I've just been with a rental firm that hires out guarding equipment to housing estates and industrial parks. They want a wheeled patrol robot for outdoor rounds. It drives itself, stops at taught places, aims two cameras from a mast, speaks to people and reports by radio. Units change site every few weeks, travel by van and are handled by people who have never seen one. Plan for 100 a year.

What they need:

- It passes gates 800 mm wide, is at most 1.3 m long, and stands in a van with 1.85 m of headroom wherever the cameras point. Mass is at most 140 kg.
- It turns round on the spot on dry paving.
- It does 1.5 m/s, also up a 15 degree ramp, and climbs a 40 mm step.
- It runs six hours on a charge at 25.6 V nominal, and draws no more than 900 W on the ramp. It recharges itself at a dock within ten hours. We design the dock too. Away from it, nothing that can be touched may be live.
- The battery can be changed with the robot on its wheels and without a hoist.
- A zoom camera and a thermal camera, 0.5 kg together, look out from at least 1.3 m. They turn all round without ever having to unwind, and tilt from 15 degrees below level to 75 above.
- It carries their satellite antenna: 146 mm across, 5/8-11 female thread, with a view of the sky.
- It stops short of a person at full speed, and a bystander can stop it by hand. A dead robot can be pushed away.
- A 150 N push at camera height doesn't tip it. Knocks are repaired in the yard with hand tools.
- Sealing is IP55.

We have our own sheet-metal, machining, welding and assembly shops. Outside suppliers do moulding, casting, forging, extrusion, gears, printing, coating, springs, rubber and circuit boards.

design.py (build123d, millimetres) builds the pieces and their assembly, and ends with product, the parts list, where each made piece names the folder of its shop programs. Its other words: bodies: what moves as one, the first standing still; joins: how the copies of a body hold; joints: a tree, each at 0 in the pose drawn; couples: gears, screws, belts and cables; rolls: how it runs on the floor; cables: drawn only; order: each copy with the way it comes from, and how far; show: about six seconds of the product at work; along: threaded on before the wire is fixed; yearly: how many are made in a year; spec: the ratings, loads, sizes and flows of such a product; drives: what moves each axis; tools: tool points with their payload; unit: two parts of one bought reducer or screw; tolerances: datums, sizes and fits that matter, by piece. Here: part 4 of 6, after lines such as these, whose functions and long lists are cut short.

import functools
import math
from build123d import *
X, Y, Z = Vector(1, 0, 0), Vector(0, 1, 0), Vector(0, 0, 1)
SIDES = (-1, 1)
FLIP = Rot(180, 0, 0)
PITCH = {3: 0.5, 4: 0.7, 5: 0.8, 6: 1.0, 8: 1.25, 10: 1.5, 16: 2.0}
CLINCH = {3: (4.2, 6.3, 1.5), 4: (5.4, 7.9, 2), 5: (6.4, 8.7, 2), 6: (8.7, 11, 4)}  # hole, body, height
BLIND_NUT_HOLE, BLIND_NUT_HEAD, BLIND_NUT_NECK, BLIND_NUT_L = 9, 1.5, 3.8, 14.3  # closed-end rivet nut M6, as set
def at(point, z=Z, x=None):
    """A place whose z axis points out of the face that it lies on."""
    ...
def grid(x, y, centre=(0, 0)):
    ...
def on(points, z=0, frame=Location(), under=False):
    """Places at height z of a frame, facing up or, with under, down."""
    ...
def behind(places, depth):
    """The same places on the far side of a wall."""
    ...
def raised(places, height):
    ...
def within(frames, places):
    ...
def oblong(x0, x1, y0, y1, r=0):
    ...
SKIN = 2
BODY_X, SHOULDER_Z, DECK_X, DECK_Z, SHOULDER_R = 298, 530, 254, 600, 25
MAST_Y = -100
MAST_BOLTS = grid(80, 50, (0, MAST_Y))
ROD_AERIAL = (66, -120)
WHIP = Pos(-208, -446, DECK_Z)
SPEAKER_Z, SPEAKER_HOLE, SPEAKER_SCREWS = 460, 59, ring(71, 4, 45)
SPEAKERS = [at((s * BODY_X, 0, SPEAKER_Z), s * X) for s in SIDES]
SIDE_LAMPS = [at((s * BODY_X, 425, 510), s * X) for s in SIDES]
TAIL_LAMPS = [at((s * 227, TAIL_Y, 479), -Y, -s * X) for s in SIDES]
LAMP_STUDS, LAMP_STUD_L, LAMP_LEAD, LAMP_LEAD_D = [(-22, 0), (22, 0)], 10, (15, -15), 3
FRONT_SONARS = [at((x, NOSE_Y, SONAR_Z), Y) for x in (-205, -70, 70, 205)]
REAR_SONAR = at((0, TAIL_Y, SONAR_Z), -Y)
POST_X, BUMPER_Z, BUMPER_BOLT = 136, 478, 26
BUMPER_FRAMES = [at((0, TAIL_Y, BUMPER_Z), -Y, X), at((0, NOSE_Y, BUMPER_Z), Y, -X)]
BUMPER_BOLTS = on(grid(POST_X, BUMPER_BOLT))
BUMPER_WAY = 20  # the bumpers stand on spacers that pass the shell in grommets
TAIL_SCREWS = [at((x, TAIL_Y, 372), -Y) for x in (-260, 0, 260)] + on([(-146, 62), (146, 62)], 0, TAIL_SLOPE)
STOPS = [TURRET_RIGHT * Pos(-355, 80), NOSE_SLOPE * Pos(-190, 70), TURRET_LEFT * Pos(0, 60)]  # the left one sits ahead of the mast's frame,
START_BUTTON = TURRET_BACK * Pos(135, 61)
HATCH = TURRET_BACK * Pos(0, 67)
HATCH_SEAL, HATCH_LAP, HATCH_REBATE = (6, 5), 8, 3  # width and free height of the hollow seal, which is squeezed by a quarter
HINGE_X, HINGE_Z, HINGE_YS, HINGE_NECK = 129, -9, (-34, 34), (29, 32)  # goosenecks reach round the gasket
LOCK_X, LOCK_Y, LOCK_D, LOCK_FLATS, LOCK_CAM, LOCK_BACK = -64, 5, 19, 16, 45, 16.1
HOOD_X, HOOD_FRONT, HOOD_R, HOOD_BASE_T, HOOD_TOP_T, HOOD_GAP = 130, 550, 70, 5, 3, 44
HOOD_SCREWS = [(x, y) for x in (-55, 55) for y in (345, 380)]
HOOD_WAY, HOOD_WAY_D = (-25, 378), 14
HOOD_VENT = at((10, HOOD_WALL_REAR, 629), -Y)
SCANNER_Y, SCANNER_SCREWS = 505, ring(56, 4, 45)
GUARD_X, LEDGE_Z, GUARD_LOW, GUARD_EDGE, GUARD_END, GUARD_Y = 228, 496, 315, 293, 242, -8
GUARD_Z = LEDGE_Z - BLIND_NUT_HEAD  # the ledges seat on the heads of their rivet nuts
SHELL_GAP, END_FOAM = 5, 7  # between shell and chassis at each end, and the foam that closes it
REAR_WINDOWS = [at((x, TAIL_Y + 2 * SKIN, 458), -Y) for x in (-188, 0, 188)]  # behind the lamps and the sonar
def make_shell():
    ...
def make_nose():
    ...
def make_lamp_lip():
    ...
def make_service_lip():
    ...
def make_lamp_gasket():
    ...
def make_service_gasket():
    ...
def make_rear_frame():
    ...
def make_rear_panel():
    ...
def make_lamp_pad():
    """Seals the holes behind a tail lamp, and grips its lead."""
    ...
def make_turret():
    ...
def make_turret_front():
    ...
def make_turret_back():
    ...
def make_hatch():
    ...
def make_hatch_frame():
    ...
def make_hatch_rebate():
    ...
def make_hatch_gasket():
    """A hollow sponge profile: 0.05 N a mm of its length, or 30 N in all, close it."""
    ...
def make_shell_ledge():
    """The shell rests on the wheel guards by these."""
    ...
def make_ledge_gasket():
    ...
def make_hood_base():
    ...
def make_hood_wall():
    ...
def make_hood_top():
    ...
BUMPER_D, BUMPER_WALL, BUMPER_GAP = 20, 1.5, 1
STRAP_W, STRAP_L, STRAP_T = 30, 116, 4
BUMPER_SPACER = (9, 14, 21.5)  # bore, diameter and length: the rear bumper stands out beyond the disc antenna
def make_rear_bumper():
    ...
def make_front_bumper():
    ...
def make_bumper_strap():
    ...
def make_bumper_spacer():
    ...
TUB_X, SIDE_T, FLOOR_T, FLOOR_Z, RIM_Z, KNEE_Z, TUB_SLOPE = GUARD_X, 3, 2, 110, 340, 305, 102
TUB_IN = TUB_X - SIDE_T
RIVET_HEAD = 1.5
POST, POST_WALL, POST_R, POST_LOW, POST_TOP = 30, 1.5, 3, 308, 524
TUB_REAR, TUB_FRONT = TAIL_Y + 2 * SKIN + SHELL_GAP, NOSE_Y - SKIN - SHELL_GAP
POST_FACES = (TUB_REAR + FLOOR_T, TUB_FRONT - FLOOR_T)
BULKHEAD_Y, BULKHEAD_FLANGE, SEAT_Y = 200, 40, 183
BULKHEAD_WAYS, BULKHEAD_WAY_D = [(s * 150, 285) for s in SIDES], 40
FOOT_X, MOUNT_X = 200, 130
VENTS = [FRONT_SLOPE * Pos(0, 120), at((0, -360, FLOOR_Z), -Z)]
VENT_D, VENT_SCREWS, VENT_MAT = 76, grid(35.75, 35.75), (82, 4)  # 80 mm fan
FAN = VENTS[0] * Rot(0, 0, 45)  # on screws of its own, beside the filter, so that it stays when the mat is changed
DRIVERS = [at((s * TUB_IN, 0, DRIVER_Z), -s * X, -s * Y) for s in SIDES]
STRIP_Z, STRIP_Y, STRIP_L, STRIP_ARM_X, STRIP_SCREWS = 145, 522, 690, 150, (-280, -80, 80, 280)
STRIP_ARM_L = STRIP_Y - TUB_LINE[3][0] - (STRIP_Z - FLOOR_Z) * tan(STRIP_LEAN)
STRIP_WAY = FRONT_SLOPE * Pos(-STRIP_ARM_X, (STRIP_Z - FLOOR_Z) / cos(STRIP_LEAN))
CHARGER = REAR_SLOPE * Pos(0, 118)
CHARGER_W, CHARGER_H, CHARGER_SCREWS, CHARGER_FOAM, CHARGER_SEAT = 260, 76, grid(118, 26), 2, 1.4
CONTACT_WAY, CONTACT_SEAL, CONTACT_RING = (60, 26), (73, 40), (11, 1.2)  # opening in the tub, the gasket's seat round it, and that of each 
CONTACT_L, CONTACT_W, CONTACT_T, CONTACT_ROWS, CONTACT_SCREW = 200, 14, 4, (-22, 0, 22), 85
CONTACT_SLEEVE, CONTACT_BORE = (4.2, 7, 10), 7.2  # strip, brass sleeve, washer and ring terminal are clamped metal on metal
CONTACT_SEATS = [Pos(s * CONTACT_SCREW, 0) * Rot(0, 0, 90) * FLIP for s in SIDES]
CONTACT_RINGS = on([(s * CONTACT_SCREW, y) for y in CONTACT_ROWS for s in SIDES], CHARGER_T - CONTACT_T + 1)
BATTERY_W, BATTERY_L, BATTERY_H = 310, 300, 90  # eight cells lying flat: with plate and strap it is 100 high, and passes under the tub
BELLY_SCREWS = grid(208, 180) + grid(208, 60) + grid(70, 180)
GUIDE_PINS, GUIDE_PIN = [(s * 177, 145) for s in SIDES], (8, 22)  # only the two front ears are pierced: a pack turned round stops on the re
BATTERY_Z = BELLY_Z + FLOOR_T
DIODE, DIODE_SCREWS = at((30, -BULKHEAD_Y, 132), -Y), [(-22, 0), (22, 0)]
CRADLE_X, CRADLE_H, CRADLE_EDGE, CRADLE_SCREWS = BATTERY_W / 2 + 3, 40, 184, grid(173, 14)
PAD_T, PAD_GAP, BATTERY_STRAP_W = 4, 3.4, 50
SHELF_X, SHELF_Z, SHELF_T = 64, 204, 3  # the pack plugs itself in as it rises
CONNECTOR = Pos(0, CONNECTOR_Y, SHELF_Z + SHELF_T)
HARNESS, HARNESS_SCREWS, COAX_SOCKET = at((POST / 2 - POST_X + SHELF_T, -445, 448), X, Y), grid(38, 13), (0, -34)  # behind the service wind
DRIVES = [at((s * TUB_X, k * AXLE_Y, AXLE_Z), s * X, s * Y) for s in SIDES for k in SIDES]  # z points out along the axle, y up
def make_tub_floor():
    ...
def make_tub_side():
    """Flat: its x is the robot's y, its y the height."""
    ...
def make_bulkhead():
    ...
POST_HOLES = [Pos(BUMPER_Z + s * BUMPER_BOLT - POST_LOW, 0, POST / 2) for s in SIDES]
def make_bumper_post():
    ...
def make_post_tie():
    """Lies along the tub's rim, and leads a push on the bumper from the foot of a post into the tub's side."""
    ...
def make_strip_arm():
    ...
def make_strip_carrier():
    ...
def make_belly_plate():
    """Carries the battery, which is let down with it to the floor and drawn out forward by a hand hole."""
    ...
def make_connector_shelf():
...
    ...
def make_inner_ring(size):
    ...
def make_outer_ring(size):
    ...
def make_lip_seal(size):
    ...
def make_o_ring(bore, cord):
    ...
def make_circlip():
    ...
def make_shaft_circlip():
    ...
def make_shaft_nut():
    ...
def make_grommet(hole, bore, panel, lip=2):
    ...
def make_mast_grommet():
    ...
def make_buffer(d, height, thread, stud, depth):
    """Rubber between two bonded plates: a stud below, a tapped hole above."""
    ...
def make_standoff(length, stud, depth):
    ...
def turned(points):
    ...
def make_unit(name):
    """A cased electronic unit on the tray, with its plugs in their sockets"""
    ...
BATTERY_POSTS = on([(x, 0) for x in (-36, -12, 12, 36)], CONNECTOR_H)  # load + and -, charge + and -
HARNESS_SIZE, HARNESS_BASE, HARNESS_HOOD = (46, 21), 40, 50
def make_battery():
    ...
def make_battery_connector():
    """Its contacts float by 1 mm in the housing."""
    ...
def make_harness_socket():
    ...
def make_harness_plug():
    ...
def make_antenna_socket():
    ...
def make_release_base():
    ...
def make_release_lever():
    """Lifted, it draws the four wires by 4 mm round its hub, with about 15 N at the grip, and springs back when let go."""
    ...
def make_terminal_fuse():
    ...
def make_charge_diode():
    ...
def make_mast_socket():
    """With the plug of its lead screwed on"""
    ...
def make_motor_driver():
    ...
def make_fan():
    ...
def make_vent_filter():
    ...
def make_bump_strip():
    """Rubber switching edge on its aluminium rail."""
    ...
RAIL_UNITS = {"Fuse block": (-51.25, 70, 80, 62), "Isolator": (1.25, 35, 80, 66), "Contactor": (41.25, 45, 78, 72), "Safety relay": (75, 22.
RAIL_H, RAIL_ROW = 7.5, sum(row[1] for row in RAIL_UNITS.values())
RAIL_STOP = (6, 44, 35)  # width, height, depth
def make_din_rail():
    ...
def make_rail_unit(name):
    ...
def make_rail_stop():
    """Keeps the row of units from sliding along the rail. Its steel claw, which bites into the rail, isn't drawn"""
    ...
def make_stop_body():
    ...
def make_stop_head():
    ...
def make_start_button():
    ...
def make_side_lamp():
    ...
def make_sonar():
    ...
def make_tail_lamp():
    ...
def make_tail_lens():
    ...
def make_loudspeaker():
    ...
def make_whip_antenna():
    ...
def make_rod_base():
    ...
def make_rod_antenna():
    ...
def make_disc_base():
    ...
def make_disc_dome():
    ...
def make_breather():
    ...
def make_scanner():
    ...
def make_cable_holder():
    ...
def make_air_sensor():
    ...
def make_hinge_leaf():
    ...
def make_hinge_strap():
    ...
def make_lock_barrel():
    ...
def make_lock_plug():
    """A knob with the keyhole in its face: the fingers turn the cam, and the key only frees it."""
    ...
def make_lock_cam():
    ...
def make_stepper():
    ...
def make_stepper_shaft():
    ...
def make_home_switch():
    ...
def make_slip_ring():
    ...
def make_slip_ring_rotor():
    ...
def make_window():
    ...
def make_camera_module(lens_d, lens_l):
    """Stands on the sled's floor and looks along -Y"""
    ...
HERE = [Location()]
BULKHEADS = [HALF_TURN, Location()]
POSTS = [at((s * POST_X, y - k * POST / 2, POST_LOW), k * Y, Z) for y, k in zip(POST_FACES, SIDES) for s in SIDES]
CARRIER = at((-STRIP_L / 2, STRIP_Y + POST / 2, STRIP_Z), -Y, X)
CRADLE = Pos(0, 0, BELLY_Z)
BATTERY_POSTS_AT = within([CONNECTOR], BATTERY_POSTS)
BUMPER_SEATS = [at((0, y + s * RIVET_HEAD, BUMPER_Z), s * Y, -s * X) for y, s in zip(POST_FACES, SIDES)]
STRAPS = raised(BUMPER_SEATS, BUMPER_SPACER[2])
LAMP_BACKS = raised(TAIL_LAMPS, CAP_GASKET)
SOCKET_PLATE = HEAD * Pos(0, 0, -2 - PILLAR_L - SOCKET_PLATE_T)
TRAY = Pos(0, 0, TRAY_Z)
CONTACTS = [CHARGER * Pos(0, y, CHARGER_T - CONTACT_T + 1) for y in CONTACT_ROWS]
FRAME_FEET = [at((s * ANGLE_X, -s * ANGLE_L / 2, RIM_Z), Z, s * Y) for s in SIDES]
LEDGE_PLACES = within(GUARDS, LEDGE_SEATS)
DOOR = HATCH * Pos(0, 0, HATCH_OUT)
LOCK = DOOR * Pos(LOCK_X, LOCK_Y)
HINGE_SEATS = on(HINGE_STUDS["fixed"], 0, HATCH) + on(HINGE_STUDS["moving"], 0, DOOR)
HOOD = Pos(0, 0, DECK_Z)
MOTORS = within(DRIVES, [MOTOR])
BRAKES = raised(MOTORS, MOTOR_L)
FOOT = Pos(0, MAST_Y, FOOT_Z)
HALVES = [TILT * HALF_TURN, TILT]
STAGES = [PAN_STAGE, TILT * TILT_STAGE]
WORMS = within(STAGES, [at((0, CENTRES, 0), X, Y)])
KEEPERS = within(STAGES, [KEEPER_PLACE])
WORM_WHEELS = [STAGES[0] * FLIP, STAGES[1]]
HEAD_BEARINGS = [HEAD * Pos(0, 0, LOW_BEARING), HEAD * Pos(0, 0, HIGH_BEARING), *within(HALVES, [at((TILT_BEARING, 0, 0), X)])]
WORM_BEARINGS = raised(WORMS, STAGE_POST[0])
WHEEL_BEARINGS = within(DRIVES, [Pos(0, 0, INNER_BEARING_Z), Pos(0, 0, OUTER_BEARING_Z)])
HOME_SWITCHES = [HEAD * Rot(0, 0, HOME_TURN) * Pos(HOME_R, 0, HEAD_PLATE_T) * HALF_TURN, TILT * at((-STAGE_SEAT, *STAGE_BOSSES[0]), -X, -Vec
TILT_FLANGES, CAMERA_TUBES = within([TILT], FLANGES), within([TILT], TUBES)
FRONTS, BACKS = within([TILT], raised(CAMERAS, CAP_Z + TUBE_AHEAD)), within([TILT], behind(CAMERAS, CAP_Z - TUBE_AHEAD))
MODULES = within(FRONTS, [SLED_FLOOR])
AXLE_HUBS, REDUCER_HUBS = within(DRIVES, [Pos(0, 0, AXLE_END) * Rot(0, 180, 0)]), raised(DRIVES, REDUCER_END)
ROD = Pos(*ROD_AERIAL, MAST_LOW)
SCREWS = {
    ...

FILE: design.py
    "Sled screw": ("ISO7380", 3, 5, within(FRONTS, on(SLED_SCREWS, -SLED_T, under=True))),
    "Module screw": ("ISO7380", 3, 6, within(MODULES, on(MODULE_SCREWS, -SLED_T, under=True))),
    "Shield screw": ("ISO7380", 3, 10, within(CAMERA_TUBES, raised(SHIELD_SCREWS, SHIELD_GAP + SHIELD_T))),
}

PLACES = {
    **{name: row[3] for name, row in SCREWS.items()},
    **{name: [TRAY * Pos(*row[0])] for name, row in UNITS.items()},
    **{name: [RAIL * Pos(row[0], 0)] for name, row in RAIL_UNITS.items()},
    # chassis
    "Tub floor": HERE,
    "Tub side": [at((x, 0, 0), X, Y) for x in (-TUB_X, TUB_IN)],
    "Bulkhead": BULKHEADS,
    "Bumper post": POSTS,
    "Post tie": [at((s * TUB_IN, y - k * POST / 2, POST_LOW + POST / 2), -Z, -s * X) for y, k in zip(POST_FACES, SIDES) for s in SIDES],
    "Strip arm": [at((s * STRIP_ARM_X, STRIP_Y - STRIP_ARM_L, STRIP_Z), X, Y) for s in SIDES],
    "Strip carrier": [CARRIER],
    "Belly nut": on(BELLY_SCREWS, FLOOR_Z, under=True),
    "Belly plate": [CRADLE],
    "Belly gasket": [CRADLE],
    "Battery tray": [CRADLE],
    "Guide pin": on(GUIDE_PINS, 0, CRADLE),
    "Connector shelf": HERE,
    "Battery connector": [CONNECTOR],
    "Harness bracket": [HARNESS],
    "Harness socket": [HARNESS],
    "Harness plug": raised([HARNESS], HARNESS_BASE),
    "Antenna socket": on([COAX_SOCKET], 0, HARNESS),
    "Rivet nut": within(POSTS, POST_HOLES),
    "Tub nut M4": behind(within(VENTS, on(VENT_SCREWS)), FLOOR_T),
    "Tub nut M5": behind(on(CHARGER_SCREWS, 0, CHARGER), FLOOR_T) + behind(within(GUARDS, GUARD_HOLES), SKIN + SIDE_T),
    "Tub nut M6": behind(on(grid(FOOT_X, SEAT_Y) + TRAY_MOUNTS, RIM_Z) + on(CRADLE_SCREWS, CRADLE_H, CRADLE), FLOOR_T),
    "Bulkhead grommet": within(BULKHEADS, [at((x, BULKHEAD_Y, z), Y) for x, z in BULKHEAD_WAYS]),
    "Motor driver": DRIVERS,
    "Fan": behind([FAN], FLOOR_T),
    "Vent filter": VENTS,
    "Filter mat": VENTS,
    "Charging block": [CHARGER],
    "Charging strip": CONTACTS,
    "Charging gasket": within([CHARGER], raised(CONTACT_SEATS, -CHARGER_SEAT)),
    "Contact sleeve": behind(within(CONTACTS, CONTACT_HOLES), CONTACT_T),
    "Contact washer": behind(within(CONTACTS, CONTACT_HOLES), CONTACT_T + CONTACT_SLEEVE[2]),
    "Contact nut": behind(within(CONTACTS, CONTACT_HOLES), CONTACT_T + CONTACT_SLEEVE[2] + 0.8),
    "Contact O-ring": within([CHARGER], raised(CONTACT_RINGS, -CONTACT_RING[1] / 2)),
    "Charge diode": [DIODE],
    "Main fuse": BATTERY_POSTS_AT[:1],
    "Charge fuse": BATTERY_POSTS_AT[2:3],
    "Bump strip": [at((0, STRIP_Y + POST, STRIP_Z), Y)],
    "Battery": [Pos(0, 0, BATTERY_Z)],
    "Battery pad": [Pos(0, 0, BATTERY_Z + BATTERY_H + PAD_GAP - PAD_T)],
    "Battery strap": raised([CRADLE], CRADLE_H),
    "Wheel guard": GUARDS,
    "Guard grommet": within(GUARDS, [GUARD_WAY]),
    "Ledge gasket": raised(GUARDS, GUARD_Z),
    "End seal": raised([at((0, TUB_REAR, 0), -Y, X), at((0, TUB_FRONT, 0), Y, -X)], (SHELL_GAP - END_FOAM) / 2),
    "Strip grommet": [STRIP_WAY],
    "Strip bush": [at((STRIP_ARM_X, STRIP_Y + POST, STRIP_Z), Y)],
    "Frame grommet": on([ROD_AERIAL], FRAME_Z),
    "Hood grommet": on([HOOD_WAY], DECK_Z + HOOD_BASE_T),
    "Tube plug": [at((s * STRIP_L / 2, STRIP_Y + POST / 2, STRIP_Z), s * X) for s in SIDES],
    "Tray mount": on(TRAY_MOUNTS, RIM_Z),
    "Electronics tray": [TRAY],
    "Controller standoff": on(CONTROLLER_HOLES, -SKIN, TRAY * Pos(*CONTROLLER)),
    "Controller board": [TRAY * Pos(*CONTROLLER, STANDOFF_L - SKIN)],
    "Frame foot": FRAME_FEET,
    "Frame leg": [at((s * FOOT_X, y, RIM_Z + ANGLE_T), s * Y, Vector(-s * LEG_RUN, 0, LEG_RISE)) for s in SIDES for y in LEG_YS],
    "Frame top": [Pos(0, 0, FRAME_Z)],
    "Frame boss": on(MAST_BOLTS, FRAME_Z),
    "Power panel": HERE,
    "Release base": [LEVER],
    "Release lever": [LEVER],
    "Rail nut": behind(on(RAIL_SCREWS, 0, RAIL), PANEL_T),
    "Din rail": [RAIL],
    "Rail stop": on([(s * (RAIL_ROW + RAIL_STOP[0]) / 2, 0) for s in SIDES], 0, RAIL),
    # wheel drives
    "Motor bell": DRIVES,
    "Reducer case": DRIVES,
    "Reducer output": DRIVES,
    "Reducer input": MOTORS,
    "Reducer key": within(DRIVES, [REDUCER_SEAT]),
    "Reducer coupling hub": REDUCER_HUBS,
    "Coupling spider": REDUCER_HUBS,
    "Wheel motor": MOTORS,
    "Wheel motor rotor": MOTORS,
    "Wheel brake": BRAKES,
    "Release arm": BRAKES,
    "Wheel encoder": raised(MOTORS, MOTOR_L + BRAKE_L),
    "Bearing housing": DRIVES,
    "Wheel bearing inner ring": WHEEL_BEARINGS,
    "Wheel bearing outer ring": WHEEL_BEARINGS,
    "Inner spacer": raised(DRIVES, INNER_BEARING_Z + WHEEL_BEARING[2]),
    "Outer spacer": raised(DRIVES, INNER_BEARING_Z + WHEEL_BEARING[2]),
    "Circlip": raised(DRIVES, INNER_BEARING_Z - 2),
    "Wheel seal": behind(DRIVES, 1 - HOUSING_END),
    "Housing O-ring": raised(DRIVES, -SIDE_T - RING_GROOVES[0][2] / 2),
    "Bell O-ring": raised(DRIVES, -SIDE_T - RING_GROOVES[1][2] / 2),
    "Pilot O-ring": raised(DRIVES, sum(PILOT_GROOVE[1:]) / 2),
    "Axle": DRIVES,
    "Shaft nut": behind(DRIVES, -INNER_BEARING_Z),
    "Axle key": within(DRIVES, [STUB_SEAT]),
    "Axle coupling hub": AXLE_HUBS,
    "Hub key": within(DRIVES, [HUB_SEAT]),
    "Wheel hub": DRIVES,
    "Hub washer": raised(DRIVES, HUB_END),
    "Hub nut": raised(DRIVES, HUB_END + HUB_WASHER[2]),
    "Rim": DRIVES,
    "Tyre": raised(DRIVES, TYRE_Z),
    "Tyre valve": within(DRIVES, [VALVE]),
    "Valve nut": within(DRIVES, [VALVE]),
    "Wheel nut": within(DRIVES, on(STUDS, RIM_PAD)),
    "Hub cap": DRIVES,
    # shell
    "Shell": HERE,
    "Nose": HERE,
    "Rear frame": HERE,
    "Lamp lip": REAR_WINDOWS[::2],
    "Service lip": REAR_WINDOWS[1:2],
    "Lamp gasket": REAR_WINDOWS[::2],
    "Service gasket": REAR_WINDOWS[1:2],
    "Turret": HERE,
    "Turret front": HERE,
    "Turret back": HERE,
    "Shell ledge": raised(GUARDS, LEDGE_Z),
    "Shell nut M3": behind(within(SPEAKERS, on(SPEAKER_SCREWS)), SKIN),
    "Shell nut M5": behind(TAIL_SCREWS, 2 * SKIN),
    "Shell nut M6": behind(LEDGE_PLACES, -BLIND_NUT_HEAD),
    "Hatch rebate": raised([HATCH], -SKIN),
    "Hatch frame": raised([HATCH], -SKIN - HATCH_REBATE),
    "Hatch gasket": raised([DOOR], -SKIN),
    "Hatch": [DOOR],
    "Hinge leaf": [HATCH * Pos(0, y) for y in HINGE_YS],
    "Hinge strap": [HATCH * Pos(0, y) for y in HINGE_YS],
    "Hinge stud": behind(HINGE_SEATS, 0),
    "Hinge nut": behind(HINGE_SEATS, SKIN + 3),
    "Lock barrel": [LOCK],
    "Lock plug": [LOCK],
    "Lock cam": [LOCK],
    "Lock nut": behind([LOCK], SKIN),
    "Start button": [START_BUTTON],
    "Start button nut": behind([START_BUTTON], SKIN),
    "Stop button": STOPS,
    "Stop button head": STOPS,
    "Stop button nut": behind(STOPS, SKIN),
    "Side lamp": SIDE_LAMPS,
    "Side lamp nut": behind(SIDE_LAMPS, SKIN),
    "Whip antenna": [WHIP],
    "Whip nut": behind([WHIP], SKIN) + on([COAX_SOCKET], -SHELF_T, HARNESS, under=True),
    "Ultrasonic sensor": [*FRONT_SONARS, REAR_SONAR],
    "Sonar nut": behind([*FRONT_SONARS, REAR_SONAR], SKIN),
    "Loudspeaker": SPEAKERS,
    "Hood base": [HOOD],
    "Hood wall": raised([HOOD], HOOD_BASE_T),
    "Hood top": raised([HOOD], HOOD_BASE_T + HOOD_GAP),
    "Hood washer": behind(on(HOOD_SCREWS, DECK_Z), SKIN),
    "Breather": [HOOD_VENT],
    "Breather nut": behind([HOOD_VENT], SKIN),
    "Laser scanner": [HOOD * Pos(0, SCANNER_Y, HOOD_BASE_T)],
    "Rear panel": HERE,
    "Lamp pad": TAIL_LAMPS,
    "Tail lamp": LAMP_BACKS,
    "Tail lamp lens": LAMP_BACKS,
    "Tail lamp nut": behind(within(TAIL_LAMPS, on(LAMP_STUDS)), SKIN),
    "Rear bumper": raised(STRAPS[:1], STRAP_T + BUMPER_D / 2),
    "Front bumper": raised(STRAPS[1:], STRAP_T + BUMPER_D / 2),
    "Bumper strap": within(STRAPS, on([(s * POST_X, 0) for s in SIDES])),
    "Bumper spacer": within(BUMPER_SEATS, BUMPER_BOLTS),
    "Bumper grommet": within(raised(BUMPER_FRAMES[:1], -SKIN) + BUMPER_FRAMES[1:], BUMPER_BOLTS),
    # mast
    "Mast gasket": raised([FOOT], -GASKET_GAP),
    "Mast foot": [FOOT],
    "Mast socket": raised(FRAME_SOCKETS, FRAME_Z),
    "Mast": [MAST_PLACE],
    "Mast nut": within([MAST_PLACE], MAST_NUTS),

    "Damper plate": [Pos(0, MAST_Y, MAST_TOP), *raised([HEAD], -DAMPER_T)],
    "Damper buffer": on(DAMPER_POSTS, -DAMPER_T, HEAD, under=True),
    "Damper sleeve": [Pos(0, MAST_Y, MAST_TOP + DAMPER_T)],
    "Damper nut": on(DAMPER_POSTS, HEAD_PLATE_T, HEAD),
    "Cable holder": behind(CLIP_SCREWS, MAST_WALL),
    "Rod antenna base": [ROD],
    "Rod antenna": [ROD],
    "Arm flange": ARM_FLANGES,
    "Arm": [at((0, ARM_START, ARM_Z), X, -Y)],
    "Arm cap": [at((0, ARM_END, ARM_Z), -Y)],
    "Arm stub": [STUB_PLACE],
    "Arm brace": [BRACE],
    "Arm grommet": [BRACE * BRACE_WAY, AIR_WAY],
    "Mast grommet": ARM_FLANGES[1:],
    "Antenna post": raised([AERIAL], -POST_H),
    "Disc antenna": [AERIAL],
    "Disc antenna dome": [AERIAL],
    "Stub nut": within([STUB_PLACE], STUB_NUTS),
    "Air sensor": raised([AIR_SENSOR], STUB_NUT_HEAD),
    "Sensor cover": HERE,
    # head
    "Head plate": [HEAD],
    "Plate O-ring": raised([HEAD], PLATE_GROOVE[2] / 2),
    "Plate bush": on([HEAD_WAY], HEAD_PLATE_T, HEAD),
    "Preload washer": raised([HEAD], HIGH_BEARING + HEAD_BEARING[2]),
    "Head bearing inner ring": HEAD_BEARINGS,
    "Head bearing outer ring": HEAD_BEARINGS,
    "Head seal": behind([HEAD], -BASE_TOP) + within(HALVES, [at((BARREL_END - 1, 0, 0), -X)]),
    "Pan spindle": [PAN],
    "Spindle dowel": within([PAN], raised(SPINDLE_DOWELS, -3.2)),
    "Head key": within([TILT * TILT_SHAFT], SHAFT_SEATS),
    "Clutch ring": WORM_WHEELS,
    "Worm wheel": WORM_WHEELS,
    "Worm": WORMS,
    "Worm bracket": STAGES,
    "Bearing keeper": KEEPERS,
    "Worm washer": behind(WORM_BEARINGS, 0),
    "Worm bearing inner ring": WORM_BEARINGS,
    "Worm bearing outer ring": WORM_BEARINGS,
    "Stepper motor": within(STAGES, [STEPPER_PLACE]),
    "Stepper shaft": within(WORMS, [Pos(0, 0, STAGE_FACE) * Rot(0, 180, 0)]),
    "Home switch": HOME_SWITCHES,
    "Board spacer": on(HEAD_BOARD_HOLES, HEAD_PLATE_T, HEAD),
    "Head board": raised([HEAD], HEAD_PLATE_T + HEAD_BOARD_H),
    "Slip ring": [HEAD],
    "Socket pillar": on(RING_SCREWS, -2, HEAD, under=True),
    "Socket plate": [SOCKET_PLATE],
    "Head socket": on(HEAD_SOCKETS, 0, SOCKET_PLATE, under=True),
    "Slip ring rotor": [PAN],
    "Rotor O-ring": raised([PAN], 23),
    "Head base": [HEAD],
    "Base dowel": on(BASE_DOWELS, HEAD_PLATE_T - BASE_DOWEL[1] / 2, HEAD),
    "Head half": HALVES,
    "Tilt shaft": [TILT * TILT_SHAFT],
    "Tilt sleeve": raised([TILT * TILT_SHAFT], -TILT_BEARING),
    "Tilt flange": TILT_FLANGES,
    "Flange O-ring": raised(TILT_FLANGES, sum(SEAL_GROOVE) / 2),
    "Flange circlip": raised(TILT_FLANGES, SHAFT_END),
    "Flange dog screw": within(TILT_FLANGES, raised([FLANGE_DOG], (JOURNAL - SPIGOT_D) / 2)),
    "Stop pin": [flange * Pos(*hole, FLANGE_START - 4) for flange, hole in zip(TILT_FLANGES, STOP_HOLES)],
    "Camera tube": CAMERA_TUBES,
    "Sealing plug": within(CAMERA_TUBES, behind(TUBE_PLUGS, 0)),
    "Cap gasket": raised(FRONTS + BACKS, -CAP_GASKET),
    "Rear cap": BACKS,
    "Front cap": FRONTS,
    "Window O-ring": raised(FRONTS, WINDOW_SEAT + WINDOW_RING / 2),
    "Glass window": raised(FRONTS[:1], WINDOW_WASHER),
    "Germanium window": raised(FRONTS[1:], WINDOW_WASHER),
    "Window washer": FRONTS,
    "Camera sled": FRONTS,
    "Zoom camera": MODULES[:1],
    "Thermal camera": MODULES[1:],
    "Left sunshield": [TILT * CAMERAS[0]],
    "Right sunshield": [TILT * CAMERAS[1]],
}


def copies(name, piece):
    return [place * piece for place in PLACES[name]]


def screws(name):
    return copies(name, make_screw(*SCREWS[name][:3]))


if __name__ == "__main__":
    assembly = Compound(children=[
        *copies("Tub floor", make_tub_floor()),  # Tub floor
        *copies("Tub side", make_tub_side()),  # Tub side
        *copies("Bulkhead", make_bulkhead()),  # Bulkhead
        *copies("Bumper post", make_bumper_post()),  # Bumper post
        *copies("Post tie", make_post_tie()),  # Post tie
        *copies("Strip arm", make_strip_arm()),  # Strip arm
        *copies("Strip carrier", make_strip_carrier()),  # Strip carrier
        *copies("Belly nut", make_closed_nut()),  # Belly nut
        *copies("Belly plate", make_belly_plate()),  # Belly plate
        *copies("Belly gasket", make_belly_gasket()),  # Belly gasket
        *copies("Battery tray", make_battery_tray()),  # Battery tray
        *copies("Guide pin", make_guide_pin()),  # Guide pin
        *copies("Connector shelf", make_connector_shelf()),  # Connector shelf
        *copies("Battery connector", make_battery_connector()),  # Battery connector
        *copies("Harness bracket", make_harness_bracket()),  # Harness bracket
        *copies("Harness socket", make_harness_socket()),  # Harness socket
        *copies("Harness plug", make_harness_plug()),  # Harness plug
        *copies("Antenna socket", make_antenna_socket()),  # Antenna socket
        *copies("Rivet nut", make_rivet_nut()),  # Rivet nut
        *copies("Tub nut M4", make_clinch_nut(4)),  # Tub nut M4
        *copies("Tub nut M5", make_clinch_nut(5)),  # Tub nut M5
        *copies("Tub nut M6", make_clinch_nut(6)),  # Tub nut M6
        *copies("Bulkhead grommet", make_grommet(BULKHEAD_WAY_D, 32, FLOOR_T)),  # Bulkhead grommet
        *copies("Motor driver", make_motor_driver()),  # Motor driver
        *copies("Fan", make_fan()),  # Fan
        *copies("Vent filter", make_vent_filter()),  # Vent filter
        *copies("Filter mat", turned(oblong(0, VENT_MAT[0], 0, VENT_MAT[1]))),  # Filter mat
        *copies("Charging block", make_charging_block()),  # Charging block
        *copies("Charging strip", make_charging_strip()),  # Charging strip
        *copies("Charging gasket", make_charging_gasket()),  # Charging gasket
        *copies("Contact O-ring", make_o_ring(7, 1.5)),  # Contact O-ring
        *copies("Contact sleeve", make_ring(*CONTACT_SLEEVE)),  # Contact sleeve
        *copies("Contact washer", make_ring(4.3, 9, 0.8)),  # Contact washer
        *copies("Charge diode", make_charge_diode()),  # Charge diode
        *copies("Main fuse", make_terminal_fuse()),  # Main fuse
        *copies("Charge fuse", make_terminal_fuse()),  # Charge fuse
        *copies("Contact nut", make_lock_nut(4)),  # Contact nut
        *copies("Bump strip", make_bump_strip()),  # Bump strip
        *copies("Battery", make_battery()),  # Battery
        *copies("Battery pad", make_battery_pad()),  # Battery pad
        *copies("Battery strap", make_battery_strap()),  # Battery strap
        *copies("Wheel guard", make_wheel_guard()),  # Wheel guard
        *copies("Guard grommet", make_grommet(16, 4, SKIN)),  # Guard grommet
        *copies("Ledge gasket", make_ledge_gasket()),  # Ledge gasket
        *copies("End seal", make_end_seal()),  # End seal
        *copies("Strip grommet", make_grommet(18, 4, FLOOR_T)),  # Strip grommet
        *copies("Strip bush", make_bush(20, 12, POST)),  # Strip bush
        *copies("Frame grommet", make_grommet(ROD_WAY, 12, FRAME_T, 0.8)),  # Frame grommet
        *copies("Hood grommet", make_grommet(HOOD_WAY_D, 5, HOOD_BASE_T + SKIN, 0.8)),  # Hood grommet
        *copies("Tube plug", make_tube_plug()),  # Tube plug
        *copies("Tray mount", make_buffer(20, TRAY_Z - SKIN - RIM_Z, 6, 18, 7)),  # Tray mount
        *copies("Electronics tray", make_electronics_tray()),  # Electronics tray
        *copies("Controller standoff", make_ring(3, CLINCH[3][0], STANDOFF_L)),  # Controller standoff
        *copies("Controller board", make_controller_board()),  # Controller board
        *copies("Frame foot", make_frame_foot()),  # Frame foot
        *copies("Frame leg", make_frame_leg()),  # Frame leg
        *copies("Frame top", make_frame_top()),  # Frame top
        *copies("Frame boss", make_frame_boss()),  # Frame boss
        *copies("Power panel", make_power_panel()),  # Power panel
        *copies("Release base", make_release_base()),  # Release base
        *copies("Release lever", make_release_lever()),  # Release lever
        *copies("Rail nut", make_clinch_nut(4)),  # Rail nut
        *copies("Din rail", make_din_rail()),  # Din rail
        *copies("Rail stop", make_rail_stop()),  # Rail stop
        *copies("Motor bell", make_motor_bell()),  # Motor bell
        *copies("Reducer case", make_reducer_case()),  # Reducer case
        *copies("Reducer output", make_reducer_output()),  # Reducer output
        *copies("Reducer input", make_reducer_input()),  # Reducer input
        *copies("Reducer key", make_key(REDUCER_KEY)),  # Reducer key
        *copies("Reducer coupling hub", make_coupling_hub(REDUCER_SHAFT, REDUCER_KEY, 30)),  # Reducer coupling hub
        *copies("Coupling spider", make_coupling_spider()),  # Coupling spider
        *copies("Wheel motor", make_wheel_motor()),  # Wheel motor
        *copies("Wheel motor rotor", make_wheel_rotor()),  # Wheel motor rotor
        *copies("Wheel brake", make_wheel_brake()),  # Wheel brake
        *copies("Release arm", make_release_arm()),  # Release arm
        *copies("Wheel encoder", make_wheel_encoder()),  # Wheel encoder
        *copies("Bearing housing", make_bearing_housing()),  # Bearing housing
        *copies("Wheel bearing inner ring", make_inner_ring(WHEEL_BEARING)),  # Wheel bearing inner ring
        *copies("Wheel bearing outer ring", make_outer_ring(WHEEL_BEARING)),  # Wheel bearing outer ring
        *copies("Inner spacer", make_inner_spacer()),  # Inner spacer
        *copies("Outer spacer", make_outer_spacer()),  # Outer spacer
        *copies("Circlip", make_circlip()),  # Circlip
        *copies("Wheel seal", make_lip_seal(WHEEL_SEAL)),  # Wheel seal
        *copies("Housing O-ring", make_o_ring(78, 2)),  # Housing O-ring
        *copies("Bell O-ring", make_o_ring(110, 2)),  # Bell O-ring
        *copies("Pilot O-ring", make_o_ring(63, 2)),  # Pilot O-ring
        *copies("Axle", make_axle()),  # Axle
        *copies("Shaft nut", make_shaft_nut()),  # Shaft nut
        *copies("Axle key", make_key(AXLE_KEY)),  # Axle key
        *copies("Axle coupling hub", make_coupling_hub(AXLE_STUB, AXLE_KEY, 90)),  # Axle coupling hub
        *copies("Hub key", make_key(HUB_KEY)),  # Hub key
        *copies("Wheel hub", make_wheel_hub()),  # Wheel hub
        *copies("Hub washer", make_ring(*HUB_WASHER)),  # Hub washer
        *copies("Hub nut", make_lock_nut(16)),  # Hub nut
        *copies("Rim", make_rim()),  # Rim
        *copies("Tyre", make_tyre()),  # Tyre
        *copies("Tyre valve", make_tyre_valve()),  # Tyre valve
        *copies("Valve nut", make_panel_nut(8, 12, 4)),  # Valve nut
        *copies("Wheel nut", make_dome_nut()),  # Wheel nut
        *copies("Hub cap", make_hub_cap()),  # Hub cap
        *copies("Shell", make_shell()),  # Shell
        *copies("Nose", make_nose()),  # Nose
        *copies("Rear frame", make_rear_frame()),  # Rear frame
        *copies("Lamp lip", make_lamp_lip()),  # Lamp lip
        *copies("Service lip", make_service_lip()),  # Service lip
        *copies("Lamp gasket", make_lamp_gasket()),  # Lamp gasket
        *copies("Service gasket", make_service_gasket()),  # Service gasket
        *copies("Turret", make_turret()),  # Turret
        *copies("Turret front", make_turret_front()),  # Turret front
        *copies("Turret back", make_turret_back()),  # Turret back
        *copies("Shell ledge", make_shell_ledge()),  # Shell ledge
        *copies("Shell nut M3", make_clinch_nut(3)),  # Shell nut M3
        *copies("Shell nut M5", make_clinch_nut(5)),  # Shell nut M5
        *copies("Shell nut M6", make_closed_nut()),  # Shell nut M6
        *copies("Hatch frame", make_hatch_frame()),  # Hatch frame
        *copies("Hatch rebate", make_hatch_rebate()),  # Hatch rebate
        *copies("Hatch gasket", make_hatch_gasket()),  # Hatch gasket
        *copies("Hatch", make_hatch()),  # Hatch
        *copies("Hinge leaf", make_hinge_leaf()),  # Hinge leaf
        *copies("Hinge strap", make_hinge_strap()),  # Hinge strap
        *copies("Hinge stud", make_pin(3, 10)),  # Hinge stud
        *copies("Hinge nut", make_panel_nut(3, *NUTS[3][:2])),  # Hinge nut
        *copies("Lock barrel", make_lock_barrel()),  # Lock barrel
        *copies("Lock plug", make_lock_plug()),  # Lock plug
        *copies("Lock cam", make_lock_cam()),  # Lock cam
        *copies("Lock nut", make_panel_nut(LOCK_D, 22, 3)),  # Lock nut
        *copies("Start button", make_start_button()),  # Start button
        *copies("Start button nut", make_panel_nut(16, 19, 2.5)),  # Start button nut
        *copies("Stop button", make_stop_body()),  # Stop button
        *copies("Stop button head", make_stop_head()),  # Stop button head
        *copies("Stop button nut", make_ring(22, 29, 6)),  # Stop button nut
        *copies("Side lamp", make_side_lamp()),  # Side lamp
        *copies("Side lamp nut", make_panel_nut(12, 17, 4)),  # Side lamp nut
        *copies("Whip antenna", make_whip_antenna()),  # Whip antenna
        *copies("Whip nut", make_panel_nut(6.35, 8, 2)),  # Whip nut
        *copies("Ultrasonic sensor", make_sonar()),  # Ultrasonic sensor
        *copies("Sonar nut", make_panel_nut(18, 22, 3)),  # Sonar nut
        *copies("Loudspeaker", make_loudspeaker()),  # Loudspeaker
        *copies("Hood base", make_hood_base()),  # Hood base
        *copies("Hood wall", make_hood_wall()),  # Hood wall
        *copies("Hood top", make_hood_top()),  # Hood top
        *copies("Hood washer", make_ring(4.3, 9, 0.8)),  # Hood washer
        *copies("Breather", make_breather()),  # Breather
        *copies("Breather nut", make_panel_nut(12, 15, 2.8)),  # Breather nut
        *copies("Laser scanner", make_scanner()),  # Laser scanner
        *copies("Rear panel", make_rear_panel()),  # Rear panel
        *copies("Lamp pad", make_lamp_pad()),  # Lamp pad
        *copies("Tail lamp", make_tail_lamp()),  # Tail lamp
        *copies("Tail lamp lens", make_tail_lens()),  # Tail lamp lens
        *copies("Tail lamp nut", make_lock_nut(4)),  # Tail lamp nut
        *copies("Rear bumper", make_rear_bumper()),  # Rear bumper
        *copies("Front bumper", make_front_bumper()),  # Front bumper
        *copies("Bumper strap", make_bumper_strap()),  # Bumper strap
        *copies("Bumper spacer", make_bumper_spacer()),  # Bumper spacer
        *copies("Bumper grommet", make_grommet(BUMPER_WAY, BUMPER_SPACER[1], SKIN)),  # Bumper grommet
        *copies("Mast gasket", make_mast_gasket()),  # Mast gasket
        *copies("Mast foot", make_mast_foot()),  # Mast foot
        *copies("Mast socket", make_mast_socket()),  # Mast socket
        *copies("Mast", make_mast()),  # Mast
        *copies("Mast nut", turned([(6, 0), (9, 0), (9, -14.5), (0, -14.5), (0, -13), (6, -13)])),  # Mast nut
        *copies("Damper plate", make_damper_plate()),  # Damper plate
        *copies("Damper buffer", make_buffer(16, DAMPER_GAP, 5, 20, 7)),  # Damper buffer
        *copies("Damper sleeve", make_damper_sleeve()),  # Damper sleeve
        *copies("Damper nut", make_lock_nut(5)),  # Damper nut
        *copies("Cable holder", make_cable_holder()),  # Cable holder
        *copies("Rod antenna base", make_rod_base()),  # Rod antenna base
        *copies("Rod antenna", make_rod_antenna()),  # Rod antenna
        *copies("Arm flange", make_arm_flange()),  # Arm flange
        *copies("Arm", make_arm()),  # Arm
        *copies("Arm cap", make_arm_cap()),  # Arm cap
        *copies("Arm stub", make_arm_stub()),  # Arm stub
        *copies("Arm brace", make_arm_brace()),  # Arm brace
        *copies("Arm grommet", make_grommet(12, 5, ARM_WALL)),  # Arm grommet
        *copies("Mast grommet", make_mast_grommet()),  # Mast grommet
        *copies("Antenna post", make_antenna_post()),  # Antenna post
        *copies("Disc antenna", make_disc_base()),  # Disc antenna
        *copies("Disc antenna dome", make_disc_dome()),  # Disc antenna dome
        *copies("Stub nut", make_blind_nut(3, STUB_NUT_D, (8, STUB_NUT_HEAD), (3.7, 4.5), 8.2)),  # Stub nut
        *copies("Air sensor", make_air_sensor()),  # Air sensor
        *copies("Sensor cover", make_sensor_cover()),  # Sensor cover
        *copies("Head plate", make_head_plate()),  # Head plate
        *copies("Plate O-ring", make_o_ring(116, 2)),  # Plate O-ring
        *copies("Plate bush", make_bush(HEAD_WAY_D, 10, HEAD_PLATE_T, 16)),  # Plate bush
        *copies("Preload washer", make_wave_washer()),  # Preload washer
        *copies("Head bearing inner ring", make_inner_ring(HEAD_BEARING)),  # Head bearing inner ring
        *copies("Head bearing outer ring", make_outer_ring(HEAD_BEARING)),  # Head bearing outer ring
        *copies("Head seal", make_lip_seal(HEAD_SEAL)),  # Head seal
        *copies("Pan spindle", make_pan_spindle()),  # Pan spindle
        *copies("Spindle dowel", make_pin(STOP_PIN, 8)),  # Spindle dowel
        *copies("Head key", make_key(HEAD_KEY)),  # Head key
        *copies("Clutch ring", make_clutch_ring()),  # Clutch ring
        *copies("Worm wheel", make_worm_wheel()),  # Worm wheel
        *copies("Worm", make_worm()),  # Worm
        *copies("Worm bracket", make_worm_bracket()),  # Worm bracket
        *copies("Bearing keeper", make_bearing_keeper()),  # Bearing keeper
        *copies("Worm washer", make_ring(3.2, 7, 0.5)),  # Worm washer
        *copies("Worm bearing inner ring", make_inner_ring(WORM_BEARING)),  # Worm bearing inner ring
        *copies("Worm bearing outer ring", make_outer_ring(WORM_BEARING)),  # Worm bearing outer ring
        *copies("Stepper motor", make_stepper()),  # Stepper motor
        *copies("Stepper shaft", make_stepper_shaft()),  # Stepper shaft
        *copies("Home switch", make_home_switch()),  # Home switch
        *copies("Board spacer", make_standoff(HEAD_BOARD_H, 5, 4.5)),  # Board spacer
        *copies("Head board", make_head_board()),  # Head board
        *copies("Slip ring", make_slip_ring()),  # Slip ring
        *copies("Socket pillar", make_standoff(PILLAR_L, 7, 7)),  # Socket pillar
        *copies("Socket plate", make_socket_plate()),  # Socket plate
        *copies("Head socket", make_mast_socket()),  # Head socket
        *copies("Slip ring rotor", make_slip_ring_rotor()),  # Slip ring rotor
        *copies("Rotor O-ring", make_o_ring(9.5, 2)),  # Rotor O-ring
        *copies("Head base", make_head_base()),  # Head base
        *copies("Base dowel", make_pin(*BASE_DOWEL)),  # Base dowel
        *copies("Head half", make_head_half()),  # Head half
        *copies("Tilt shaft", make_tilt_shaft()),  # Tilt shaft
        *copies("Tilt sleeve", make_tilt_sleeve()),  # Tilt sleeve
        *copies("Tilt flange", make_tilt_flange()),  # Tilt flange
        *copies("Flange O-ring", make_o_ring(GROOVE_D, 3.5)),  # Flange O-ring
        *copies("Flange circlip", make_shaft_circlip()),  # Flange circlip
        *copies("Flange dog screw", make_dog_screw()),  # Flange dog screw
        *copies("Stop pin", make_pin(STOP_PIN, 12)),  # Stop pin
        *copies("Camera tube", make_camera_tube()),  # Camera tube
        *copies("Sealing plug", make_pin(8.8, TUBE_WALL)),  # Sealing plug
        *copies("Cap gasket", make_cap_gasket()),  # Cap gasket
        *copies("Rear cap", make_rear_cap()),  # Rear cap
        *copies("Front cap", make_front_cap()),  # Front cap
        *copies("Window O-ring", make_o_ring(39, 2)),  # Window O-ring
        *copies("Glass window", make_window()),  # Glass window
        *copies("Germanium window", make_window()),  # Germanium window
        *copies("Window washer", make_window_washer()),  # Window washer
        *copies("Camera sled", make_camera_sled()),  # Camera sled
        *copies("Zoom camera", make_camera_module(40, 14)),  # Zoom camera
        *copies("Thermal camera", make_camera_module(34, 30)),  # Thermal camera
        *copies("Left sunshield", make_left_sunshield()),  # Left sunshield
        *copies("Right sunshield", make_right_sunshield()),  # Right sunshield
        *copies("Computer", make_unit("Computer")),  # Computer
        *copies("Router", make_unit("Router")),  # Router
        *copies("Inertial unit", make_unit("Inertial unit")),  # Inertial unit
        *copies("Satellite receiver", make_unit("Satellite receiver")),  # Satellite receiver
        *copies("Amplifier", make_unit("Amplifier")),  # Amplifier
        *copies("Converter 12 V", make_unit("Converter 12 V")),  # Converter 12 V
        *copies("Branch breaker", make_unit("Branch breaker")),  # Branch breaker
        *copies("Converter 5 V", make_unit("Converter 5 V")),  # Converter 5 V
        *copies("Fuse block", make_rail_unit("Fuse block")),  # Fuse block
        *copies("Isolator", make_rail_unit("Isolator")),  # Isolator
        *copies("Contactor", make_rail_unit("Contactor")),  # Contactor
        *copies("Safety relay", make_rail_unit("Safety relay")),  # Safety relay
        *screws("Housing bolt"),  # Housing bolt
        *screws("Bell screw"),  # Bell screw
        *screws("Fan screw"),  # Fan screw
        *screws("Connector screw"),  # Connector screw
        *screws("Harness screw"),  # Harness screw
        *screws("Lever screw"),  # Lever screw
        *screws("Reducer screw"),  # Reducer screw
        *screws("Motor screw"),  # Motor screw
        *screws("Collar screw"),  # Collar screw
        *screws("Lock screw"),  # Lock screw
        *screws("Axle set screw"),  # Axle set screw
        *screws("Reducer set screw"),  # Reducer set screw
        *screws("Wheel stud"),  # Wheel stud
        *screws("Driver screw"),  # Driver screw
        *screws("Vent screw"),  # Vent screw
        *screws("Charger screw"),  # Charger screw
        *screws("Contact screw"),  # Contact screw
        *screws("Strip screw"),  # Strip screw
        *screws("Diode screw"),  # Diode screw
        *screws("Belly screw"),  # Belly screw
        *screws("Pin screw"),  # Pin screw
        *screws("Strap screw"),  # Strap screw
        *screws("Guard screw"),  # Guard screw
        *screws("Tray screw"),  # Tray screw
        *screws("Unit screw"),  # Unit screw
        *screws("Controller screw"),  # Controller screw
        *screws("Frame screw"),  # Frame screw
        *screws("Panel screw"),  # Panel screw
        *screws("Rail screw"),  # Rail screw
        *screws("Ledge screw"),  # Ledge screw
        *screws("Hood screw"),  # Hood screw
        *screws("Scanner screw"),  # Scanner screw
        *screws("Speaker screw"),  # Speaker screw
        *screws("Tail screw"),  # Tail screw
        *screws("Bumper bolt"),  # Bumper bolt
        *screws("Mast bolt"),  # Mast bolt
        *screws("Holder screw"),  # Holder screw
        *screws("Arm screw"),  # Arm screw
        *screws("Sensor screw"),  # Sensor screw
        *screws("Cover screw"),  # Cover screw
        *screws("Damper screw"),  # Damper screw
        *screws("Base screw"),  # Base screw
        *screws("Ring screw"),  # Ring screw
        *screws("Head board screw"),  # Head board screw
        *screws("Stage screw"),  # Stage screw
        *screws("Stepper screw"),  # Stepper screw
        *screws("Worm set screw"),  # Worm set screw
        *screws("Keeper screw"),  # Keeper screw
        *screws("Worm screw"),  # Worm screw
        *screws("Switch screw"),  # Switch screw
        *screws("Joint screw"),  # Joint screw
        *screws("Flange set screw"),  # Flange set screw
        *screws("Camera screw"),  # Camera screw
        *screws("Cap screw"),  # Cap screw
        *screws("Sled screw"),  # Sled screw
        *screws("Module screw"),  # Module screw
        *screws("Shield screw"),  # Shield screw
    ])


# ---------------------------------------------------------------- the product's lists
def every(*names):
    return [f"{name}-{k + 1}" for name in names for k in range(len(PLACES[name]))]


def share(k, of, *names):
    """The k-th of so many equal shares of each piece's copies."""
    return [c for name in names for c in every(name)[k * len(PLACES[name]) // of:(k + 1) * len(PLACES[name]) // of]]


def place_of(copy):
    name, _, number = copy.rpartition("-")
    return PLACES[name][int(number) - 1]


def axis_of(place, way=Z):
    return [round(v, 6) for v in (place * Pos(way)).position - place.position]


def point_of(place, point=(0, 0, 0)):
    return [round(v, 4) for v in (place * Pos(point)).position]


def joined(kind, first, second):
    """Joins each of the first copies to its share of the second."""
    first, second = [every(c) if isinstance(c, str) else c for c in (first, second)]
    return [[c, second[k * len(second) // len(first)], kind] for k, c in enumerate(first)]


def put(names, way=Z, travel=50):
    return {"put": names, "from": list(way), "travel": travel}


def fit(names, travel=30, way=Z):
    """Steps that bring each copy in along an axis of its own."""
    steps = {}
    for c in every(names) if isinstance(names, str) else names:
        steps.setdefault(tuple(v + 0.0 for v in axis_of(place_of(c), way)), []).append(c)
    return [put(group, direction, travel) for direction, group in steps.items()]


def group(name, first, *steps):
    return {"group": name, "steps": [{"put": first}, *steps]}


def made(name, material, finish):
    return name, {"folder": name.lower().replace(" ", "_"), "material": material, "finish": finish}


def bought(what, material, finish, grams, *threads):
    return {"bought": what, "material": material, "finish": finish, "grams": grams, **({"threads": [t for row in threads for t in row]} if threads else {})}


def threaded(places, d, depth, male=False, pitch=None):
    return [{"male": male, "d": d, "pitch": pitch or PITCH[d], "from": point_of(p), "to": point_of(p, (0, 0, -depth))} for p in places]


def panel_nut(d, pitch, height, grams):
    return bought(f"panel lock nut M{d}x{pitch}", "brass", "nickel", grams, threaded([FLIP], d, height, pitch=pitch))


WHITE, BLUE, BLACK, GREY, DARK, CREAM = "#f1f1ec paint", "#2650b4 paint", "#1c1c1e paint", "#8b949c paint", "#26262a paint", "#e9e2d6 paint"
STEEL, SHEET, BAR, PROFILE, CASTING = "mild steel S235", "aluminium 5052-H32", "aluminium 6061-T6", "aluminium 6063-T6", "aluminium A356"
MADE = dict([
    *[made(n, STEEL, GREY) for n in ("Tub floor", "Tub side", "Bulkhead", "Bumper post", "Battery strap", "Frame foot", "Frame leg", "Frame top", "Frame boss", "Connector shelf", "Harness bracket")],
    *[made(n, SHEET, GREY) for n in ("Belly plate", "Battery tray")],
    *[made(n, STEEL, BLACK) for n in ("Strip arm", "Strip carrier", "Rear bumper", "Front bumper", "Bumper strap", "Bumper spacer")],
    *[made(n, SHEET, WHITE) for n in ("Shell", "Nose", "Rear frame", "Lamp lip", "Service lip", "Turret", "Turret front", "Turret back", "Shell ledge", "Hatch rebate", "Hatch frame", "Hatch", "Hood base", "Hood wall", "Hood top", "Arm flange", "Arm cap")],
    *[made(n, SHEET, "aluminium") for n in ("Electronics tray", "Power panel", "Camera sled", "Bearing keeper", "Socket plate")],
    *[made(n, PROFILE, WHITE) for n in ("Mast", "Arm", "Arm stub", "Arm brace")],
    *[made(n, PROFILE, CREAM) for n in ("Camera tube", "Left sunshield", "Right sunshield")],
    *[made(n, BAR, "anodised aluminium") for n in ("Bearing housing", "Motor bell", "Outer spacer", "Worm bracket", "Tilt sleeve")],
    *[made(n, BAR, WHITE) for n in ("Mast foot", "Antenna post")],
    *[made(n, BAR, CREAM) for n in ("Head plate", "Tilt flange", "Rear cap", "Front cap")],
    *[made(n, CASTING, CREAM) for n in ("Head base", "Head half")],
    *[made(n, "stainless steel 303", "stainless steel") for n in ("Pan spindle", "Tilt shaft")],
    *[made(n, "foam", "black rubber") for n in ("Ledge gasket", "End seal", "Mast gasket", "Damper sleeve", "Belly gasket", "Charging gasket", "Lamp gasket", "Service gasket")],
    *[made(n, "rubber EPDM", "black rubber") for n in ("Battery pad", "Cap gasket", "Window washer", "Lamp pad")],
    *[made(n, "FR4", "green plastic") for n in ("Controller board", "Head board")],
    made("Rear panel", SHEET, BLUE),
    made("Wheel guard", SHEET, DARK),
    made("Damper plate", BAR, DARK),
    made("Axle", "steel C45", "blackened steel"),
    made("Wheel hub", "aluminium 7075-T6", "anodised aluminium"),
    made("Inner spacer", STEEL, "blackened steel"),
    made("Worm", "alloy steel 42CrMo4", "steel"),
    made("Worm wheel", "phosphor bronze", "bronze"),
    made("Charging block", "acetal (POM)", "black plastic"),
    made("Charging strip", "copper", "nickel"),
    made("Sensor cover", "PA12", WHITE),
    made("Post tie", STEEL, GREY),
])

REDUCER = "right-angle planetary reducer, size 60, 40:1, 35 N m, 70 N m peak"
SERVO = "brushless servo motor 24 V 250 W 3000 rpm, 0.8 N m, with Hall sensors, 1024-line encoder and 1.3 N m spring brake with cable release"
STEPPER_NAME = "pancake stepper motor NEMA 17, 20 long, 1 A, 0.14 N m, with socket"
HINGE, CAM_LOCK, STOP = "concealed gooseneck hinge 30 x 60, 90 degrees", "quarter-turn knob lock with key, 19 x 16, 5 mm square", "one-piece emergency stop switch, 40 mm mushroom, for a 22 mm hole, 2 NC 3 A"
LAMP, DISC, ROD_NAME = "round LED tail lamp 68 mm, 12 V 2 W", "GNSS survey antenna 146 mm, 5/8-11 mount, TNC", "fibreglass omni antenna 2.4 GHz 8 dBi, M16x1.5 stud, with 0.8 m lead and RP-SMA plug"
RING_NAME = "capsule slip ring 12.4 mm, 24 ways 1.5 A, for two 100 Mbit/s Ethernet lines"
RELEASE = "spring-return release lever for four Bowden cables, without latch, with interlock switch"
HARNESS_NAME = "keyed modular connector with locking lever: 36 ways 5 A, Ethernet and coaxial"
UNIT_KINDS = {"Computer": ("fanless industrial computer 12 V 25 W", 1400), "Router": ("4G and Wi-Fi router with four Ethernet ports, three with 12 V feed, 12 V 6 W", 250), "Inertial unit": ("inertial measurement unit 5 V 0.5 W", 60),
              "Satellite receiver": ("RTK GNSS receiver 5 V 2 W", 150), "Amplifier": ("class D audio amplifier 12 V 2 x 15 W", 150),
              "Branch breaker": ("self-resetting electronic fuse unit 12 V, five branches: 5 A, 5 A, 3 A, 3 A and 2 A", 110),
              "Converter 12 V": ("DC-DC converter 18-36 V to 12 V 15 A", 300), "Converter 5 V": ("DC-DC converter 18-36 V to 5 V 5 A", 260)}
RAIL_KINDS = {"Fuse block": ("DIN rail fuse and distribution block, fuses 80 A, 10 A, 3 A and 3 A", 350), "Isolator": ("DIN rail DC isolator switch 2-pole 100 A", 200),
              "Contactor": ("DIN rail DC contactor 2-pole 100 A, coil 24 V 4 W, range 18-30 V", 400),
              "Safety relay": ("configurable two-channel safety relay 24 V, range 18-30 V, with edge and override inputs, 4 NO 6 A and 1 NC signal contact", 190)}
# Every screw that goes into a tapped hole, a clinch nut or a rivet nut has a locking and sealing patch, DIN 267-27, which the names don't say
# Gaskets, O-rings, tyre beads and rubber plugs are drawn free, into what squeezes them; rivet nuts are drawn at their set length, without the fold
BOUGHT = {
    **{name: {"bought": f"{row[0]} M{row[1]}x{row[2]}"} for name, row in SCREWS.items()},
    "Bumper bolt": {"bought": "ISO7380 M8x40", "finish": "blackened steel"},
    "Speaker screw": {"bought": "ISO7380 M3x8", "finish": "blackened steel"},

    **{name: {"bought": f"{SCREWS[name][0]} M{SCREWS[name][1]}x{SCREWS[name][2]}", "finish": "stainless steel"}
       for name in ("Tail screw", "Holder screw", "Arm screw", "Cover screw", "Shield screw", "Cap screw", "Joint screw", "Hood screw", "Damper screw", "Belly screw", "Driver screw", "Guard screw", "Ledge screw", "Vent screw", "Charger screw", "Contact screw", "Strip screw", "Housing bolt", "Scanner screw", "Bell screw", "Fan screw", "Pin screw")},
    "Mast bolt": {"bought": "ISO10642 M8x30", "finish": WHITE},
    **{name: {"bought": f"CLINCH {name[-2:]}"} for name in ("Tub nut M4", "Tub nut M5", "Tub nut M6", "Shell nut M3", "Shell nut M5")},
    **{name: {"bought": what} for name, what in (
        ("Rail nut", "CLINCH M4"), ("Contact nut", "ISO10511 M4"), ("Tail lamp nut", "ISO10511 M4"), ("Hinge nut", "ISO4032 M3"), ("Damper nut", "ISO7040 M5"), ("Hub nut", "ISO7040 M16"),
        ("Wheel nut", "DIN1587 M10"), ("Hinge stud", "STUD M3x10"), ("Controller standoff", "STANDOFF M3x10"), ("Spindle dowel", "ISO2338 4x8"), ("Stop pin", "ISO2338 4x12"),
        ("Housing O-ring", "ORING 78x2"), ("Bell O-ring", "ORING 110x2"), ("Plate O-ring", "ORING 116x2"), ("Rotor O-ring", "ORING 9.5x2"), ("Window O-ring", "ORING 39x2"),
        ("Contact O-ring", "ORING 7x1.5"), ("Pilot O-ring", "ORING 63x2"), ("Flange O-ring", "ORING 19x3.5"), ("Base dowel", "ISO2338 3x10"), ("Contact washer", "ISO7089 M4"), ("Hood washer", "ISO7089 M4"), ("Worm washer", "ISO7089 M3"))},
    **{f"{use} bearing {part} ring": {"bought": f"BEARING {size}"} for use, size in (("Wheel", 6205), ("Head", 6804), ("Worm", 695)) for part in ("inner", "outer")},
    **{name: bought("round-ended parallel key {} x {} x {}, DIN 6885".format(*key), "steel C45", "steel", round(key[0] * key[1] * key[2] * 0.0073, 1))
       for name, key in (("Hub key", HUB_KEY), ("Axle key", AXLE_KEY), ("Reducer key", REDUCER_KEY), ("Head key", HEAD_KEY))},
    **{name: bought(what, "aluminium", "dark grey paint", grams, threaded(on(UNITS[name][2], under=True), 4, 8)) for name, (what, grams) in UNIT_KINDS.items()},
    **{name: bought(what, "PA6", "grey plastic", grams) for name, (what, grams) in RAIL_KINDS.items()},
    "Rivet nut": bought("steel rivet nut M8 for an 11 mm hole, flat head 15 x 1.5", "zinc steel", "zinc steel", 6.8, threaded([Pos(0, 0, RIVET_HEAD)], 8, 15 + RIVET_HEAD)),
    "Hub washer": bought("heavy washer 17 x 40 x 6, DIN 7349", "steel C45", "zinc steel", 48),
    "Bulkhead grommet": bought("rubber grommet for a 40 mm hole, 40 x 32, 2 mm panel", "rubber", "black rubber", 4),
    "Guard grommet": bought("rubber grommet for a 16 mm hole, 16 x 4, 2 mm panel", "rubber", "black rubber", 1.8),
    "Strip grommet": bought("rubber grommet for an 18 mm hole, 18 x 4, 2 mm panel", "rubber", "black rubber", 2),
    "Frame grommet": bought("rubber grommet for an 18 mm hole, 18 x 12, 6 mm panel", "rubber", "black rubber", 2),
    "Hood grommet": bought("rubber grommet for a 14 mm hole, 14 x 5, 7 mm panel", "rubber", "black rubber", 2),
    "Strip bush": bought("rubber cable bush for a 20 mm hole, 20 x 12, 30 long", "rubber", "black rubber", 7),
    "Plate bush": bought("flanged rubber cable bush for a 13 mm hole, 13 x 10, 6 long", "rubber", "black rubber", 0.7),
    **{name: bought("closed-end rivet nut M6 for a 9 mm hole, flat head 13 x 1.5", "stainless steel 304", "stainless steel", 6, threaded([Pos(0, 0, -BLIND_NUT_NECK)], 6, BLIND_NUT_L - BLIND_NUT_NECK))
       for name in ("Belly nut", "Shell nut M6")},
    "Guide pin": bought("locating pin 8 x 22 with a taper nose, tapped M4", "stainless steel 304", "stainless steel", 7, threaded([FLIP], 4, 10)),
    "Bumper grommet": bought("soft rubber grommet for a 20 mm hole, 20 x 14, 2 mm panel", "rubber", "black rubber", 1.8),
    "Hatch gasket": bought("self-adhesive hollow D-profile seal 6 x 5, EPDM sponge, 0.05 N/mm at 25%, joined to a ring", "foam", "black rubber", 5),
    "Contact sleeve": bought("brass spacer 7 x 4.2 x 10", "brass", "nickel", 2.1),
    "Battery connector": bought("floating drawer connector, 2 x 120 A, 2 x 20 A and 4 signal ways, M8 terminals", "PBT and copper", "black plastic", 170, threaded(BATTERY_POSTS, 8, 12)),
    "Harness socket": bought(HARNESS_NAME, "PA6", "grey plastic", 140, threaded(on(HARNESS_SCREWS, under=True), 4, 8)),
    "Harness plug": bought(HARNESS_NAME, "PA6", "grey plastic", 150),
    "Antenna socket": bought("RP-SMA bulkhead coupler, with its screwed plug", "brass", "nickel", 12, threaded(HERE, 6.35, 12, True, 0.706)),
    "Release base": bought(RELEASE, "aluminium", "black paint", 70, threaded(on(LEVER_SCREWS, under=True), 5, 7)),
    "Release lever": bought(RELEASE, "aluminium", "red paint", 45),
    "Flange dog screw": bought("set screw with dog point M4x8, ISO 4028", "steel", "blackened steel", 0.6, threaded([Pos(0, 0, 5.9)], 4, 5.9, True)),
    "Flange circlip": {**bought("external circlip for a 20 shaft, 1.2 thick, DIN 471", "spring steel", "blackened spring steel", 1.3), "flexible": True},
    "Socket pillar": bought("hexagon standoff M3 x 40, male and female", "stainless steel 303", "stainless steel", 6.8, threaded(HERE, 3, 7, True), threaded([Pos(0, 0, PILLAR_L)], 3, 7)),
    "Stub nut": bought("blind rivet nut M3, flat head, sheet 0.5-2, steel", "zinc steel", "zinc steel", 0.9, threaded([Pos(0, 0, -4.5)], 3, 3.7)),
    **{name: bought(f"insulated battery terminal fuse {amps} A 58 V, M8", "PA6 and copper", "red plastic", 30, threaded(HERE, 8, 10, True)) for name, amps in (("Main fuse", 100), ("Charge fuse", 15))},
